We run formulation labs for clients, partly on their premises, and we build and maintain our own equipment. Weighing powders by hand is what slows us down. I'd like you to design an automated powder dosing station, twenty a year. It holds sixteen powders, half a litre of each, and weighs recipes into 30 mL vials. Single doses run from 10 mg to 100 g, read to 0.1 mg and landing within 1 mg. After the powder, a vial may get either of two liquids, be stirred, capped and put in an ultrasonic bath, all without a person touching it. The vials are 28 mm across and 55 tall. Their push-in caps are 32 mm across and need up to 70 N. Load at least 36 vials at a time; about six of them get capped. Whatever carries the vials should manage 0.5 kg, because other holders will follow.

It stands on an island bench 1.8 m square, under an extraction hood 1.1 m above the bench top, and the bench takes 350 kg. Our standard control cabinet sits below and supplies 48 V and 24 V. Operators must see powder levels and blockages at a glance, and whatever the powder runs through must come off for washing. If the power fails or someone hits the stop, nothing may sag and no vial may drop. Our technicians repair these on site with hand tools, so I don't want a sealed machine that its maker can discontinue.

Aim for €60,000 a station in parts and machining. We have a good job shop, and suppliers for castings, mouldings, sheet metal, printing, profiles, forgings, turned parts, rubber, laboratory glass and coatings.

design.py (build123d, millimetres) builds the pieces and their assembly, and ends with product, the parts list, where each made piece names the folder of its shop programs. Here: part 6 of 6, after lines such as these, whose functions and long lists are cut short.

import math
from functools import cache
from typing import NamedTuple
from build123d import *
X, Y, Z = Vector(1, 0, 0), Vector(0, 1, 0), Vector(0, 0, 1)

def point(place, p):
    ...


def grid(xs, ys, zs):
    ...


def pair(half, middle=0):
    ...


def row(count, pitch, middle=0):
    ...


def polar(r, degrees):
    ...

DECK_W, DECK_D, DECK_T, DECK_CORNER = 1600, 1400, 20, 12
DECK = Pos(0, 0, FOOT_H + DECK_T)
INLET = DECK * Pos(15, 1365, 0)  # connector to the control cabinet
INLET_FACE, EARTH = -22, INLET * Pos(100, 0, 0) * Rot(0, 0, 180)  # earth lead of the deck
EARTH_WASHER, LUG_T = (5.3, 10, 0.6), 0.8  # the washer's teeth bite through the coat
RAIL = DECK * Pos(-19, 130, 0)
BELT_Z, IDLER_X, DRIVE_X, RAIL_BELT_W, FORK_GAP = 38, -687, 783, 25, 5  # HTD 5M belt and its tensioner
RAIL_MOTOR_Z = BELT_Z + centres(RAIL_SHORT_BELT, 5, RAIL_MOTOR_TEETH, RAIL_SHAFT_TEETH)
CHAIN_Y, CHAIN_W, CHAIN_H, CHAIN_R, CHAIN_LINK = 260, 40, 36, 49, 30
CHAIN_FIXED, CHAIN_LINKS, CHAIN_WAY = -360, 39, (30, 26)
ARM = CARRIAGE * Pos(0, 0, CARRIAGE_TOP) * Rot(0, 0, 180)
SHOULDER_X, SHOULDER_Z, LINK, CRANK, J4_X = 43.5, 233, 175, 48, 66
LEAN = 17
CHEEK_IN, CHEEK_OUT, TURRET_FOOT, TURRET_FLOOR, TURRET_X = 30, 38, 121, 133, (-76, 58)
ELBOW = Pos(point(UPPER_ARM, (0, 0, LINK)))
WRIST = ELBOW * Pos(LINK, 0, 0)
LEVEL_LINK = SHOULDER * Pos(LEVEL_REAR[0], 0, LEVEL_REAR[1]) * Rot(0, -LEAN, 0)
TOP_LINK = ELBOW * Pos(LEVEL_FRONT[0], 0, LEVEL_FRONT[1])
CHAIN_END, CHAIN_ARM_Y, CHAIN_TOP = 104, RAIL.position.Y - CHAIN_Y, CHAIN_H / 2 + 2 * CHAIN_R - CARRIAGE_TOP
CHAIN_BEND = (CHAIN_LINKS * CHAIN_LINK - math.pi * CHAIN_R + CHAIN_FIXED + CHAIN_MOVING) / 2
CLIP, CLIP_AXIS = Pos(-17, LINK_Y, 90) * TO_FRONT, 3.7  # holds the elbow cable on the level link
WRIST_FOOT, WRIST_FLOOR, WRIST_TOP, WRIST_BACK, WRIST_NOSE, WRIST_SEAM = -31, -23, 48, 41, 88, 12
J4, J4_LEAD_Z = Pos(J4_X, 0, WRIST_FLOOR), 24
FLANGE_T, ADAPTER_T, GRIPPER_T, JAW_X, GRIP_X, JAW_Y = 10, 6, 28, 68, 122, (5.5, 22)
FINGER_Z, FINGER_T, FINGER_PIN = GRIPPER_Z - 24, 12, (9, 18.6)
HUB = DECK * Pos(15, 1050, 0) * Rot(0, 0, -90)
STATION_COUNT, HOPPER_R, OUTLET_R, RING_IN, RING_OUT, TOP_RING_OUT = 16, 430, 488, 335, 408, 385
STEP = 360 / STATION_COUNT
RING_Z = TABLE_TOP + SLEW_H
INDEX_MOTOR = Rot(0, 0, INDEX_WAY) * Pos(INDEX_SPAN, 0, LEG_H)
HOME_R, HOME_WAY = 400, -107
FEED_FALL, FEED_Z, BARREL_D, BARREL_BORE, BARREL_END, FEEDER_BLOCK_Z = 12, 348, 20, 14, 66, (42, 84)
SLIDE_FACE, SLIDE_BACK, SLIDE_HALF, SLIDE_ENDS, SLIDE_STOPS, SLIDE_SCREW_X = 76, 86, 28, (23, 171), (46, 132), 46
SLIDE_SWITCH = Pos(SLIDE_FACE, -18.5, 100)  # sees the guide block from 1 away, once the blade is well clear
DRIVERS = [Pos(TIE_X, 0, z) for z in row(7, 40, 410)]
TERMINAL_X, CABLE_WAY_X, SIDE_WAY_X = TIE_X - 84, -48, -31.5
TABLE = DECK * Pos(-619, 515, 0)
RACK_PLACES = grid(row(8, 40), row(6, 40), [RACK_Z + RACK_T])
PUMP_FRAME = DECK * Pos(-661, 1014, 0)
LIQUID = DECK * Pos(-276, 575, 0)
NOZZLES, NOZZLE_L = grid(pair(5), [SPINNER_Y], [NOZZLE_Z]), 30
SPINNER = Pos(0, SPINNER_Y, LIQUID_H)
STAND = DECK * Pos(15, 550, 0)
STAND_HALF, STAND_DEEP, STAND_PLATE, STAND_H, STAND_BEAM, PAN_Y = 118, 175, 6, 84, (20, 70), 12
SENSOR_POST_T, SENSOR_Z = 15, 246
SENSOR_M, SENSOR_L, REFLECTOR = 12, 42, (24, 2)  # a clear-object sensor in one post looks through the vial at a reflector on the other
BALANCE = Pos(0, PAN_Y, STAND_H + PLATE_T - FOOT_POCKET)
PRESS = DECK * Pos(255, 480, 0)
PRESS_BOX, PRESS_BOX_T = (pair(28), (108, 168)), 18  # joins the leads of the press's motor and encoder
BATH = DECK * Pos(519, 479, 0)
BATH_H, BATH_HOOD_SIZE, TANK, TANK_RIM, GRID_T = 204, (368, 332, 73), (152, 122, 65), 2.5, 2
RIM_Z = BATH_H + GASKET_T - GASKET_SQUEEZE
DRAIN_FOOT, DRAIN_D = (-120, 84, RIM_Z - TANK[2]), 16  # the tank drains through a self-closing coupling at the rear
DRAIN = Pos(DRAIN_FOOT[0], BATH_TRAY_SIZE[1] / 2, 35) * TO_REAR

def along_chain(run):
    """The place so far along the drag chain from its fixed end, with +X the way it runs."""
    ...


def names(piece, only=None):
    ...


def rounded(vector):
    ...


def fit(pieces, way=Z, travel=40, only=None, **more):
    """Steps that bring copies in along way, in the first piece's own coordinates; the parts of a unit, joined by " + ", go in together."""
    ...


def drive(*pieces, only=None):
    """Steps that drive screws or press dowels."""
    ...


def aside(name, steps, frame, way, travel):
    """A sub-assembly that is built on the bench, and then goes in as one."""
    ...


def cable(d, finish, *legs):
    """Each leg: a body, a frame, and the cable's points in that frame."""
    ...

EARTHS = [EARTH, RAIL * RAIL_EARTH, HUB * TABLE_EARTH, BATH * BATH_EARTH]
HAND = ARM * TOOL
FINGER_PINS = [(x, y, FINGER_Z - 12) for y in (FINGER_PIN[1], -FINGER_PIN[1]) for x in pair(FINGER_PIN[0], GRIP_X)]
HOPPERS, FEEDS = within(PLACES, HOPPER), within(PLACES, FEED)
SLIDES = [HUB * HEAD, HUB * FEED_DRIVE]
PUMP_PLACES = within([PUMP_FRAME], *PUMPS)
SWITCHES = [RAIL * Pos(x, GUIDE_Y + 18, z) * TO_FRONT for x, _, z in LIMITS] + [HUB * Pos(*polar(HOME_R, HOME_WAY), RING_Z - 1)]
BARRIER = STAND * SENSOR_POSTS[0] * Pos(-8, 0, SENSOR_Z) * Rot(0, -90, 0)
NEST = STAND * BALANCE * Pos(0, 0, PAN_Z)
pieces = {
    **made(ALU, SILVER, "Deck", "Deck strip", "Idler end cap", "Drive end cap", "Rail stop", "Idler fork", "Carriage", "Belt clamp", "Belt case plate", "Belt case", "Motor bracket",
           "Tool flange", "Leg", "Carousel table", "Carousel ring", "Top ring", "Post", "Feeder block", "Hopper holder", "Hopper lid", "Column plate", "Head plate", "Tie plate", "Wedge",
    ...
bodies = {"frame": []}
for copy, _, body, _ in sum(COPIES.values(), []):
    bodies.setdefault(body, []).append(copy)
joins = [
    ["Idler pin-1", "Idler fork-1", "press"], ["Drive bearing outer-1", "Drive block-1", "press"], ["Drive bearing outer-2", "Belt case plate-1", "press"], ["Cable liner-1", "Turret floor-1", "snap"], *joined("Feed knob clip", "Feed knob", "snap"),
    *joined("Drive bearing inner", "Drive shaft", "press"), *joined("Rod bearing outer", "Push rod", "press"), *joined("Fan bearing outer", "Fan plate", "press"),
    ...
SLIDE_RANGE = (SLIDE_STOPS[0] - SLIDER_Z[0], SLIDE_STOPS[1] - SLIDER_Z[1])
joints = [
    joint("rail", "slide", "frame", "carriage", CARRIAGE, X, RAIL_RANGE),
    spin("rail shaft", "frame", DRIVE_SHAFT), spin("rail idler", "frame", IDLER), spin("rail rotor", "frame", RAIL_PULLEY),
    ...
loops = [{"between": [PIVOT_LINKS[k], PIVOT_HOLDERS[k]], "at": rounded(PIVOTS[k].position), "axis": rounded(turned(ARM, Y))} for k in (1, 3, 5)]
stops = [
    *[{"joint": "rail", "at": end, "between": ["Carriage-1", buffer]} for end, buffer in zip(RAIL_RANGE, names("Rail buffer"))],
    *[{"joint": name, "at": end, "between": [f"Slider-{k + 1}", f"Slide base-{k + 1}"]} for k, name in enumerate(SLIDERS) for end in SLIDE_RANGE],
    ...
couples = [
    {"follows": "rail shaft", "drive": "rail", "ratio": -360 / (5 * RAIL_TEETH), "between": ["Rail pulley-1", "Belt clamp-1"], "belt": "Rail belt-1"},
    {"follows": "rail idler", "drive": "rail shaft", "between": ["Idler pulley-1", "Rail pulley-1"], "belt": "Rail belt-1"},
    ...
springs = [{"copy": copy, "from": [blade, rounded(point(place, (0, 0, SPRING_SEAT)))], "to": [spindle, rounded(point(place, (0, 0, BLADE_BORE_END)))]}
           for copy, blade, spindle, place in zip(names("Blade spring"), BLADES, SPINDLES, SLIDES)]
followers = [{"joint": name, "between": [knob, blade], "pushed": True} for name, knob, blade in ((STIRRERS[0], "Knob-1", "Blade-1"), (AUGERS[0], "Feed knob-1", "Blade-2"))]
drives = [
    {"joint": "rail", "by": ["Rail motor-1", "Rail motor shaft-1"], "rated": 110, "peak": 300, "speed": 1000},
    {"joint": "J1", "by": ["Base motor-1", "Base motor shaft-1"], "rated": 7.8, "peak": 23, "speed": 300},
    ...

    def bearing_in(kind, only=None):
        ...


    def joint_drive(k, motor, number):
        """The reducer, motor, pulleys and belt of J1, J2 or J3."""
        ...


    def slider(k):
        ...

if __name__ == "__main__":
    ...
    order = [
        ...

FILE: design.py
        *aside("head", [*fit("Head plate"), aside("slide 1", [], SLIDES[0], -X, 30)[1], *slider(0)], HUB, Z, 80), *drive("Right head plate screw", "Left head plate screw"),
        # arm
        *drive("Base dowel"), {"put": ["Chain foot-1", "Chain lower run-1", "Chain upper run-1", "Chain end-1"], "from": [0, 0, 1], "travel": 40}, *drive("Chain foot screw"),
        *aside("arm base", [*fit("Base floor"), *fit("Board pillar", Z, 10), *fit("Supply board"), *drive("Board screw"), *fit("Arm controller"), *fit("Servo drive"), *drive("Module screw, thread lock"),
                            *fit("Base front wall", Y, 20), *fit("Base rear wall", Y, 20), *fit("Base wall", Y, 20), *drive("Base wall screw"), *fit("Power socket + Power plug", Z, 15), *fit("Base socket + Base plug", Z, 15),
                            *fit("Stop shelf", X, 10), *drive("Stop shelf screw"), *fit("Stop button box + Stop button lid + Stop button"), *drive("Stop button screw")], ARM, Z, 30), *drive("Base screw", "Chain end screw"),
        *aside("J1", [*fit("Base lid"), *joint_drive(0, "Base motor", 0)], ARM, Z, 110), *drive("Base lid screw"),
        *aside("turret floor", [*fit("Turret floor"), *drive("Turret floor dowel", "Shoulder cheek dowel", "Elbow cheek dowel")], ARM, Z, 20), *drive("Turret floor screw, thread lock"), *fit("Cable liner", Z, 50),
        *[{"group": name.lower(), "steps": [*fit(name), *bearing_in(kind, only)]}
          for name, kind, only in (("Push rod", "Rod", None), ("Level link", "Pivot", [0, 1]), ("Top link", "Pivot", [2, 3]), ("Fan plate", "Fan", None), ("Wrist", "Fork", 0))],
        *aside("upper arm", [*fit("Upper arm"), *drive("Output dowel", only=0), *bearing_in("Elbow", 0), *fit("Forearm", Z, 30), *bearing_in("Elbow", 1), *fit("Pivot spacer", Z, 10),
                             aside("fan plate", [], ARM, Y, 20)[1], *drive("Elbow bolt"), *fit("Elbow nut", Z, 15)], ARM, -Y, 30)[:1],
        *aside("crank", [*fit("Crank"), *drive("Output dowel", only=1)], ARM, Y, 20)[:1],
        *aside("J2", [*fit("Shoulder cheek"), *joint_drive(1, "Turret motor", 0), aside("level link", [], ARM, -Y, 30)[1], *drive("Pivot screw, thread lock", only=0), aside("upper arm", [], ARM, -Y, 30)[1],
                      *drive("Output screw, thread lock"), *drive("Pivot screw, thread lock", only=1)], ARM, Y, 110), *drive("Shoulder cheek screw"), *fit("Turret nose", -Y, 70),
        *aside("J3", [*fit("Elbow cheek"), *joint_drive(2, "Turret motor", 1), aside("crank", [], ARM, Y, 20)[1], *drive("Crank screw, thread lock"), aside("push rod", [], ARM, Y, 20)[1], *drive("Rod screw, thread lock", only=0)], ARM, -Y, 110),
        *drive("Elbow cheek screw"), *drive("Rod screw, thread lock", only=1), *fit("Turret hood", -X, 70),
        *fit("Shoulder cover", Y, 40), *drive("Shoulder cover screw"), *fit("Elbow cover", -Y, 40), *drive("Elbow cover screw"), *fit("Cable clip", Z, 10), *drive("Cable clip screw, thread lock", "Forearm screw, thread lock"),
        *fit("Name plate", Y, 10), *drive("Name plate screw, thread lock"),
        aside("wrist", [], ARM, X, 50)[1], *bearing_in("Fork", 1), *drive("Wrist bolt"), *fit("Pivot nut", Z, 15), aside("top link", [], ARM, Y, 20)[1], *drive("Pivot screw, thread lock", only=[2, 3]),
        *aside("link hood", [*fit("Link hood"), *fit("Tool socket + Tool plug", Z, 15), *fit("Tool socket nut", -Z, 12)], ARM, Z, 50), *drive("Link hood screw"),
        *fit("Wrist servo + Wrist servo output", Z, 80), *fit("Wrist servo screw, thread lock", Z, 40), *fit("Wrist cover", Z, 80), *drive("Wrist cover screw"),
        *aside("tool flange", [*fit("Tool flange"), *drive("Flange dowel", "Adapter dowel")], HAND, -Z, 10), *fit("Flange screw, thread lock", Z, 40),
        *aside("gripper adapter", [*fit("Gripper adapter"), *drive("Gripper dowel")], HAND, -Z, 10), *drive("Adapter screw, thread lock"),
        *aside("gripper", [{"put": ["Gripper case-1", *names("Gripper jaw")]}, *fit("Finger", X, 20), *drive("Finger screw, thread lock"), *fit("Finger pin", Z, 30), *fit("Finger pad", -Z, 15)], HAND, -Z, 20), *drive("Gripper screw"),
    ]

    # Electrics. The mains, the supplies, a fuse for each feed, the station's computer, the safety relay with its contactors and the rail's servo driver stay in a cabinet of their own, which feeds the cabinet connector.
    #   stop button           its two break contacts - stop cable - drag chain - connector - in series, those of the fixed button on the bench's front edge - the two channels of the cabinet's safety relay, which is reset by hand.
    #                         The relay opens the stop input of the rail's driver, the arm controller and the seven motor drivers, which brake to a halt; 0.5 s later it opens two monitored contactors in series,
    #                         whose poles lie in the 48 V of all drives, the 24 V of both pumps and the arm's enable loop. No drive has power then, whatever the computer or a bus does.
    #                         The contactors close through a precharge resistor. Without power the rail's driver shorts its motor through a brake resistor, and a pump's rollers keep its tube shut
    #   48 V, drives, cut     15 A fuse - 40 A poles - arm power cable (1.5 mm2) - drag chain - power plug (16 A) - servo drive, which draws 12.5 A at most
    #                         seven 5 A fuses - 10 A poles - a lead of 2 x 0.75 mm2 to each motor driver; 5 A fuse - bath cable (0.75 mm2) - ultrasonic generator
    #   24 V, pumps, cut      a 2 A fuse each - connector - pump lead (2 x 0.34 mm2, and a pair for RS-485)
    #   48 V 3 A, not cut     second pair of the arm power cable - power plug - supply board
    #   24 V 3 A, in the arm  the supply board's converter - arm controller; and through the enable loop (supply board - base plug - data cable - contactors, 1.5 A), so cut, both brakes and the gripper
    #   24 V, not cut         a 1 A fuse each - connector - control cable, light barrier, rail switches; 2 A fuse - balance lead, which has its RS-232 too
    #   control cable         three shielded pairs of 0.14 mm2: RS-485 from the computer, the stop input from the relay, and 24 V for the drivers' logic and their three switches.
    #                         It ends on driver 1; links of the same cable go on from driver to driver, and driver 7 terminates the bus
    #   earth                 connector - own leads to deck, rail and carousel table; deck - bath tank; an earth core in the arm power cable
    #   rail motor, encoder   servo driver in the cabinet, 30 A peak - 40 A poles - rail motor cable (4 x 1.5 mm2); a shielded encoder cable beside it. Its two limit switches go to the same driver
    #   arm controller        Ethernet and the stop input in the data cable; a link cable joins it to the servo drive
    #   J1 motor, encoder     servo drive axis 1, 4 A peak; J1 lead (3 x 0.34 mm2, shielded encoder 4 x 0.08)
    #   J2, J3 motors         servo drive axes 2 and 3, 2.7 A rated and 8 A peak; a torsion-rated lead each (3 x 0.5 mm2, brake 2 x 0.14, shielded encoder 4 x 0.08) to the motor's plug; brakes on the board's two switches.
    #                         These two and the elbow cable are threaded down through the liner with bare crimp contacts, which are then latched into the servo drive's plugs
    #   J4 servo, gripper     servo drive axis 4, the board's cut 24 V and the controller's RS-485; elbow cable - J4 lead, tool socket - gripper cable. The gripper's brake keeps hold of a vial without power
    #   drivers 1 to 7        carousel with its home switch, spinner, press by its junction box, head lift with its switch, stirrer spindle, feed slide with its switch, feed spindle
    #   light barrier         sees the vial on the pan: four passes of its light through the clear wall take 34 %, and it switches at 10 %; input in the cabinet
    BLACK_CABLE, GREY_CABLE, EARTH_LEAD, TUBE = "black rubber", "#8d96a8 plastic", "#7fae3a plastic", "#e8e6e0 plastic"
    LUG = [(17.8, 0, EARTH_WASHER[2] + 2.5), (30, 0, 4)]
    HOME_LANE, SPINNER_LANE, *SUPPLY_LANES, BUS_LANE, PRESS_LANE, INDEX_LANE = row(12, 5.6, -2.5)  # side by side through the slot grommet
    COIL_R, COIL_Z, COIL_STEP, COIL_PITCH, HOSE_BEND = 24, 22, 6.5, 20, 36

    def to_inlet(x, lane, z=18):
        """The end of a cable that comes over the deck to the cabinet connector."""
        return "frame", INLET, [(x, -150 - lane, 5), (x, -90, 6), (x, -48, z - 2), (x, INLET_FACE, z)]

    def to_driver(k, y, under=7):
        """The end of a cable that rises through the carousel table to a driver's terminals."""
        z, x = DRIVERS[k].position.Z - under, CABLE_WAY_X + 2.5 * (k == 0)
        return "frame", HUB, [(x, y, 190), (x, y, 240), (x, y, 260), *[(x - 2, y, z - 32)] * bool(k), (TERMINAL_X, y, z)]

    def from_cabinet(k, y, under=7):
        """A cable from the cabinet connector's top row to a driver."""
        return cable(5, BLACK_CABLE, ("frame", INLET, [(y, INLET_FACE, 40), (y, -90, 42), (y, -220, 90)]), to_driver(k, y, under))

    def from_above(k, y):
        """The end of a cable that comes through the tie plate."""
        z = DRIVERS[k].position.Z - 7
        return "frame", HUB, [(110, y, 520), (75, y, 555), (40, y, 556), (-28, y, 560), (CABLE_WAY_X - 2, y, 545), *[(CABLE_WAY_X - 6, y, z + 26)] * (k < 6), (TERMINAL_X, y, z)]

    def down_the_column(k, out):
        """From the head, over the column and down its left side, to a driver's terminals."""
        z = DRIVERS[k].position.Z - 7
        return "frame", HUB, [(325, -42 - out / 2, 812), (280, -58 - out / 2, 765 - out), (230, -73, 728 - out), (140, -72, 732 - out), (70 + out / 2, -72, 715 - out), (40 + out, -74, 620), (15 + out, -80, z + 70), (SIDE_WAY_X, -96, z + 12), (SIDE_WAY_X, -72, z), (SIDE_WAY_X, -42, z)]

    def through_chain(d, lane, *start):
        """A cable from the arm's base, through the drag chain and over the deck to the cabinet connector."""
        bend, a = CHAIN_BEND - CHAIN_FIXED, 0.8 * lane
        return cable(d, BLACK_CABLE, ("carriage", ARM, [*start, (-CHAIN_END - CHAIN_LINK - 10, CHAIN_ARM_Y - lane, CHAIN_TOP)]),
                     *[("carriage", DECK * along_chain(bend + CHAIN_R * math.radians(angle)), [(0, lane, 0)]) for angle in range(180, -1, -45)],
                     ("frame", DECK, [(CHAIN_FIXED - CHAIN_LINK, CHAIN_Y + lane, CHAIN_H / 2), (-420, CHAIN_Y + lane, CHAIN_H / 2), (-450 + a, 300, 8), (-425 + a, 370, 4), (-410 + a, 520, 4), (-390 + a, 720, 4), (-190 + a, 940, 4), (-30 + a, 1110, 4)]),
                     to_inlet(a - 9, 0))

    def through_turret(k, rise, place):
        """The start of a lead that leaves the servo drive, winds nearly a turn and a half loosely about J1's axis, and rises through the liner."""
        low = COIL_Z + COIL_STEP * k
        coil = [(*polar(COIL_R, 180 - 45 * n), low + COIL_PITCH * n / 8) for n in range(9)]
        return ("carriage", ARM, [(-COIL_R, -32, low), *coil, *rise]), ("turret", ARM, [(*place, 90), (*place, TURRET_FLOOR + 4)])

    cables = [
        cable(3.5, EARTH_LEAD, ("frame", EARTHS[0], [*LUG, (46, 0, 12), (56, 0, 16)])),
        cable(3.5, EARTH_LEAD, ("frame", EARTHS[1], LUG), ("frame", RAIL, [(745, 98, 16), (764, 140, 2), (756, 280, 2), (743, 600, 2), (497, 955, 2), (157, 1015, 2)]), to_inlet(30, 7, 30)),
        cable(3.5, EARTH_LEAD, ("frame", EARTHS[2], [*LUG, (44, 0, -10), (44, -6, -60), (10, -30, -160)]), ("frame", INLET, [(-30, -90, 44), (-30, INLET_FACE, 40)])),
        cable(3.5, EARTH_LEAD, ("frame", EARTHS[3], [*LUG, (50, 0, 24), (55, 0, RIM_Z - TANK[2] - 11.5)])),
        # arm: power, data and stop cables
        through_chain(8, 9, (-119, -60, 24), (-119, -115, 26), (-126, -132, 28)),
        through_chain(7, -9, (-119, -60, 50), (-119, -96, 43), (-126, -114, 37)),
        through_chain(5, 0, (-149, -70, 66), (-146, -72, 50), (-132, -82, 37), (-120, -102, 33), (-124, -122, 32)),
        # in its base: the drives' 48 V, the board's 48 V, data, enable loop, link, 24 V with the brakes' signals, J1, and the cut 24 V of both brakes and the gripper
        cable(5, BLACK_CABLE, ("carriage", ARM, [(-85, -24, 24), (-76, -28, 24), (-70, -42, 24), (-53, -50, 24)])),
        cable(3, BLACK_CABLE, ("carriage", ARM, [(-85, -24, 24), (-76, -30, 30), (-70, -48, 48), (-56, -52, 68), (-20, -54, 70), (44, -54, 58), (60, -52, 32)])),
        cable(4, GREY_CABLE, ("carriage", ARM, [(-85, -24, 50), (-66, -26, 46), (-46, -25, 38), (-36, -8, 34), (-36, 16, 32), (-32, 32, 32)])),
        cable(3, GREY_CABLE, ("carriage", ARM, [(-85, -24, 50), (-74, -34, 58), (-56, -44, 72), (10, -46, 74), (58, -24, 62), (72, 6, 30)])),

        cable(3, GREY_CABLE, ("carriage", ARM, [(-24, 32, 14), (-24, -32, 14)])),
        cable(3, BLACK_CABLE, ("carriage", ARM, [(36, 48, 30), (28, 48, 62), (2, 48, 76), (-14, 48, 60)])),
        cable(5, BLACK_CABLE, ("carriage", ARM, [(-35, -32, 17), (-36.5, -21, 17), (-45.3, -9.3, 17)])),
        *[cable(3, BLACK_CABLE, ("carriage", ARM, [(x, y, 28), (x - 7, y - 1, 39), (x - 22, y - 4, 41), (30, lane + 1, 27), (13, lane - 3, 23), (2 - lane / 2, lane / 2 - 14, 17), (-3 - lane / 2, -32, 14)])) for x, y, lane in ((75, 18, 4), (75, 34, 11), (63, 48, 18))],
        # through J1: the leads of J2 and J3, and the elbow cable
        cable(6, BLACK_CABLE, *through_turret(0, [(-4, 21, 49), (7, 17, 57), (10, 10, 65)], (0, -4.2)), ("turret", ARM, [(3, -12, 164), (-12, -15, 189), (-20, -9, 200), (-22, 3, 205), (-22.4, 15, 205.4)])),
        cable(6, BLACK_CABLE, *through_turret(1, [(-15, 15, 54), (-7, 17, 60), (0, 11, 73)], (-3.8, 1.8)), ("turret", ARM, [(-6.5, -3.5, 151), (-7.3, -15, 157.7)])),
        cable(5, BLACK_CABLE, *through_turret(2, [(-19, 18, 57), (-7, 24, 57), (10, 13, 71)], (3.6, 2.6)), ("turret", ARM, [(3, 3, 168), (-4, 7, 205), (-6, 10, 245)]), ("level link", ARM * LEVEL_LINK, [(-14, 12, 35)]), ("level link", ARM * LEVEL_LINK * CLIP, grid([0], pair(8), [CLIP_AXIS])),
              ("level link", ARM * LEVEL_LINK, [(-22, 10, 135), (-22, 10, 170)]),
              ("fan plate", ARM * ELBOW, [(-35, 10, 60), (3, 10, 70), (44, 10, 57)]), ("top link", ARM * TOP_LINK, [(58, 8, 3), (88, 3, 0), (110, 0, 3)])),
        # J4's lead lies in a slack bow under the link hood, which draws out as the forearm goes down
        cable(4, BLACK_CABLE, ("top link", ARM * TOP_LINK, [(110, 0, 3), (109, -6, 2), (113, -16, 0), (124, -21, 0), (146, -9, 4), (156, -3, 2)]), ("wrist", ARM * WRIST, [(24, 0, J4_LEAD_Z + 3), (50, 0, J4_LEAD_Z)])),
        # the gripper's cable
        cable(6, BLACK_CABLE, ("top link", ARM * TOP_LINK, [(115, 0, 50), (116, 2, 62), (128, 26, 82), (155, 73, 60)]), ("hand", HAND, [(-111, -40, 77), (-118, -34, 20), (-92, -23, -24), (-54, -20, -29)])),
        # rail
        cable(8, BLACK_CABLE, ("frame", RAIL, [(DRIVE_X, 75, RAIL_MOTOR_Z - 30), (DRIVE_X, 76, 50), (DRIVE_X - 4, 110, 6), (DRIVE_X - 20, 280, 4), (DRIVE_X - 35, 600, 4), (500, 960, 4), (160, 1020, 4)]), to_inlet(33, 0)),
        cable(5, BLACK_CABLE, ("frame", RAIL, [(DRIVE_X + 8, 75, RAIL_MOTOR_Z - 30), (DRIVE_X + 8, 76, 50), (DRIVE_X + 4, 112, 5), (DRIVE_X - 12, 280, 3), (DRIVE_X - 27, 603, 3), (505, 967, 3), (163, 1028, 3)]), ("frame", INLET, [(41, -140, 4), (40, -90, 8), (37, -48, 24), (36, INLET_FACE, 26)])),
        cable(3, BLACK_CABLE, ("frame", SWITCHES[0], [(0, 0, -38), (2, -4, -55)]), ("frame", DECK, [(-620, 280, 2), (-490, 325, 2), (-439, 375, 2), (-424, 520, 2), (-404, 724, 2), (-203, 946, 2), (-47, 1114, 2)]), to_inlet(-24, 0)),
        cable(3, BLACK_CABLE, ("frame", SWITCHES[1], [(0, 0, -38), (8, -6, -46)]), ("frame", RAIL, [(620, 105, 2), (725, 105, 2), (756, 140, 2), (750, 280, 2), (738, 600, 2), (494, 950, 2), (154, 1010, 2)]), to_inlet(27, 14)),
        # drivers, carousel and head
        *[from_cabinet(k, lane) for k, lane in enumerate(SUPPLY_LANES[::-1])],
        from_cabinet(0, BUS_LANE, 9.5),
        *[cable(5, BLACK_CABLE, ("frame", HUB * driver, [(-84, BUS_LANE, -4.5), (-95, BUS_LANE, 2), (-99, BUS_LANE, 13), (-95, BUS_LANE, 24), (-84, BUS_LANE, 30.5)])) for driver in DRIVERS[:-1]],
        cable(5, BLACK_CABLE, ("frame", HUB * INDEX_MOTOR, [(-26.7, 0, -110), (-120, 0, -118), (-330, 20, -120)]), to_driver(0, INDEX_LANE)),
        cable(3, BLACK_CABLE, ("frame", HUB, [(*polar(HOME_R, HOME_WAY), RING_Z - 39), (*polar(HOME_R - 15, HOME_WAY), 200), (-90, -160, 150)]), to_driver(0, HOME_LANE)),
        cable(5, BLACK_CABLE, ("frame", LIQUID * SPINNER, [(0, 28.2, -45), (0, 90, -48), (25, 190, -140), (130, 330, -146), (240, 470, -100)]), to_driver(1, SPINNER_LANE)),
        cable(6, BLACK_CABLE, ("frame", PRESS, [(0, -28.2, 50), (4, -52, 42), (36, -64, 10), (68, -74, 3), (70, -102, 3), (40, -114, 3), (-10, -98, 3), (-52, -74, 8), (-64, -46, 28), (-64, -16, 52), (-64, -10, 76), (-64, -10, PRESS_BOX[1][0])])),
        cable(5, BLACK_CABLE, ("frame", PRESS, [(-64, 10, PRESS_BOX[1][0]), (-64, 14, 70), (-58, 70, 24), (-35, 160, 4), (-40, 400, 4), (-190, 560, 60)]), to_driver(2, PRESS_LANE)),
        cable(5, GREY_CABLE, ("frame", SLIDES[0], [(SLIDE_SCREW_X, 28.2, 222), (SLIDE_SCREW_X + 14, 41, 214)]), down_the_column(3, 0)),
        cable(3, GREY_CABLE, ("frame", SLIDES[0] * SLIDE_SWITCH, [(-4, 0, 12), (-4, -14, 28), (8, -16, 62), (20, 10, 92), (22, 46, 90)]), down_the_column(3, 6)),
        cable(5, BLACK_CABLE, ("head lift", SLIDES[0], [(0, 0, 106), (0, 4, 160), (4, 26, 212)]), ("frame", SLIDES[0], [(36, 44, 230), (72, 49, 212)]), down_the_column(4, 12)),
        cable(5, GREY_CABLE, ("frame", SLIDES[1], [(SLIDE_SCREW_X - 28.2, 0, 215), (-10, 0, 215)]), from_above(5, 0)),
        cable(3, GREY_CABLE, ("frame", SLIDES[1] * SLIDE_SWITCH, [(-4, 0, 12), (-10, -14, 28), (-70, -16, 50)]), from_above(5, 5)),
        cable(5, BLACK_CABLE, ("feed slide", SLIDES[1], [(0, 0, 106), (-14, 2, 135), (-60, 6, 160)]), from_above(6, -5.5)),
        # stations
        cable(3, BLACK_CABLE, ("frame", BARRIER, [(0, 0, -SENSOR_L - 6)]), ("frame", STAND, [(172, PAN_Y + 14, SENSOR_Z - 22), (140, 70, 110), (128, 205, 10), (70, 300, 2), (12, 500, 2)]), to_inlet(17, 0, 28)),
        cable(4, BLACK_CABLE, ("frame", STAND * BALANCE, [(0, 163, 40), (0, 200, 20), (2, 270, -90), (4, 480, -93)]), to_inlet(4, 0)),
        *[cable(5, BLACK_CABLE, ("frame", place, [(-40, 194, 40), (-40, 235, 25)]), ("frame", DECK, [(-670, 1200 + 15 * k, 6), (-400, 1190 + 12 * k, 3), (-90, 1160 + 12 * k, 3)]), to_inlet(-28 - 7 * k, 0)) for k, place in enumerate(PUMP_PLACES)],
        cable(6, BLACK_CABLE, ("frame", BATH, [(27, 60, 25), (56, 70, 25), (78, 120, 25), (80, 150, 25), (80, 175, 25), (76, 220, 8), (30, 330, 3), (-10, 480, 3), (-120, 560, 3), (-330, 640, 3)]), to_inlet(22, 20)),
        cable(4, BLACK_CABLE, ("frame", BATH, [(12, 42, 36), (14, 30, 48), (16, 28, 84), (16, 16, RIM_Z - TANK[2] - 36)])),
        cable(12, TUBE, ("frame", BATH * Pos(DRAIN_FOOT), [(0, 0, -4)]), ("frame", BATH * Pos(*DRAIN_FOOT[:2], DRAIN.position.Z), [(0, 0, HOSE_BEND), (0, 10.5, 10.5)]), ("frame", BATH * DRAIN, [(0, 0, -44), (0, 0, -15)])),  # drain hose
        # silicone tubes: from the user's bottles beside the deck to each pump's head, and on to its needle
        *[cable(4, TUBE, ("frame", place, [(-72, -25, 45), (-98, -30, 30)]), ("frame", PUMP_FRAME, [(-125, -132 + 30 * k, 12 + 50 * k), (-DECK_W / 2 - PUMP_FRAME.position.X - 2, -134 + 44 * k, 2)])) for k, place in enumerate(PUMP_PLACES)],
        *[cable(4, TUBE, ("frame", place, [(28, -25, 45), (58, -38, 30)]), ("frame", DECK, [(-545, 850 + 8 * k, 8 + 40 * k), (-440, 770 + 8 * k, 10), (-375, 700 + 8 * k, 40)]),
                ("frame", LIQUID, [(-84 + 14 * k, 72, 250), (-52 + 16 * k, 44, 345)]), ("frame", LIQUID * Pos(NOZZLES[k]), [(-6, 10, 62), (0, 0, 20)])) for k, place in enumerate(PUMP_PLACES)],
    ]

    def reach(radius, height):
        """J2 and J3 that bring the finger pads' lower ends to this radius from J1 and this height over the deck."""
        out = radius - SHOULDER_X - J4_X - GRIP_X
        up = height - (ARM.position - DECK.position).Z - SHOULDER_Z - (WRIST_FOOT - 1 + FINGER_PINS[0][2])
        rise, fold = math.degrees(math.atan2(up, out)), math.degrees(math.acos(math.hypot(out, up) / (2 * LINK)))
        return {"J2": round(LEAN + 90 - rise - fold, 2), "J3": round(fold - rise, 2)}

    PICK, PAN = point(TABLE, RACK_PLACES[5 * 6 + 4]) - ARM.position, NEST.position - ARM.position
    show = [
        {"move": {"rail": PICK.X, "J1": -90, "J4": 90, "carousel": 2 * STEP}, "seconds": 1.6},
        {"move": reach(PICK.Y, 310), "seconds": 0.6},
        {"move": reach(PICK.Y, 246), "seconds": 0.4},
        {"move": {"left jaw": -4.3}, "seconds": 0.3},
        {"move": reach(PICK.Y, 320), "seconds": 0.4},
        {"move": reach(350, 330), "seconds": 0.4},
        {"move": {"rail": PAN.X, "carousel": 0}, "seconds": 1.2},
        {"move": {**reach(360, 268), "left jaw": 0}, "seconds": 0.3},
        {"move": reach(PAN.Y, 268), "seconds": 0.4},
        {"move": reach(PAN.Y, 262), "seconds": 0.2},
        {"move": {**reach(360, 262), "head lift": SLIDE_RANGE[0] + 1, "feed slide": SLIDE_RANGE[0] + 1}, "seconds": 0.6},
        {"move": {"stirrer spindle": 720, "feed spindle": 720, "pump 1": 1080, "pump 2": 1080, "spinner": 1440, "press": 40}, "seconds": 2, "steady": True},
        {"move": {"head lift": 0, "feed slide": 0, "press": 0, "J2": 0, "J3": 0}, "seconds": 0.6},
        {"move": {"rail": 0, "J1": 0, "J4": 0}, "seconds": 0.8},
    ]

    product = {
        "name": "AM-PD-16 automated powder dosing station with a four-axis robot arm on a rail",
        "yearly": 20,
        "pieces": pieces, "bodies": bodies, "joins": joins, "joints": joints, "loops": loops, "stops": stops, "couples": couples, "followers": followers, "springs": springs, "drives": drives,
        "tools": [{"on": "Gripper case-1", "at": rounded(point(HAND, (GRIP_X, 0, FINGER_Z - 6))), "payload_kg": 0.5}],
        "cables": cables, "order": order, "show": show,
        "spec": {"grams": 270000,
                 "volts": 48, "watts": 700,  # at the cabinet connector; the cabinet itself takes 208 to 240 V
                 # the powder passes each of the sixteen dispensers alike, and the liquid comes through tube and pump head before its needle
                 "flows": [{"of": "powder", "bar": 0, "in": rounded(point(HOPPERS[0], (0, 15, -40))), "out": rounded(point(HUB, (OUTLET_R, 0, FEED_Z - 66))), "bore": 2},
                           *[{"of": "water", "bar": 1, "in": rounded(point(LIQUID * Pos(p), (0, 0, 18))), "out": rounded(point(LIQUID * Pos(p), (0, 0, 2 - NOZZLE_L))), "bore": 1.5} for p in NOZZLES]]},
    }
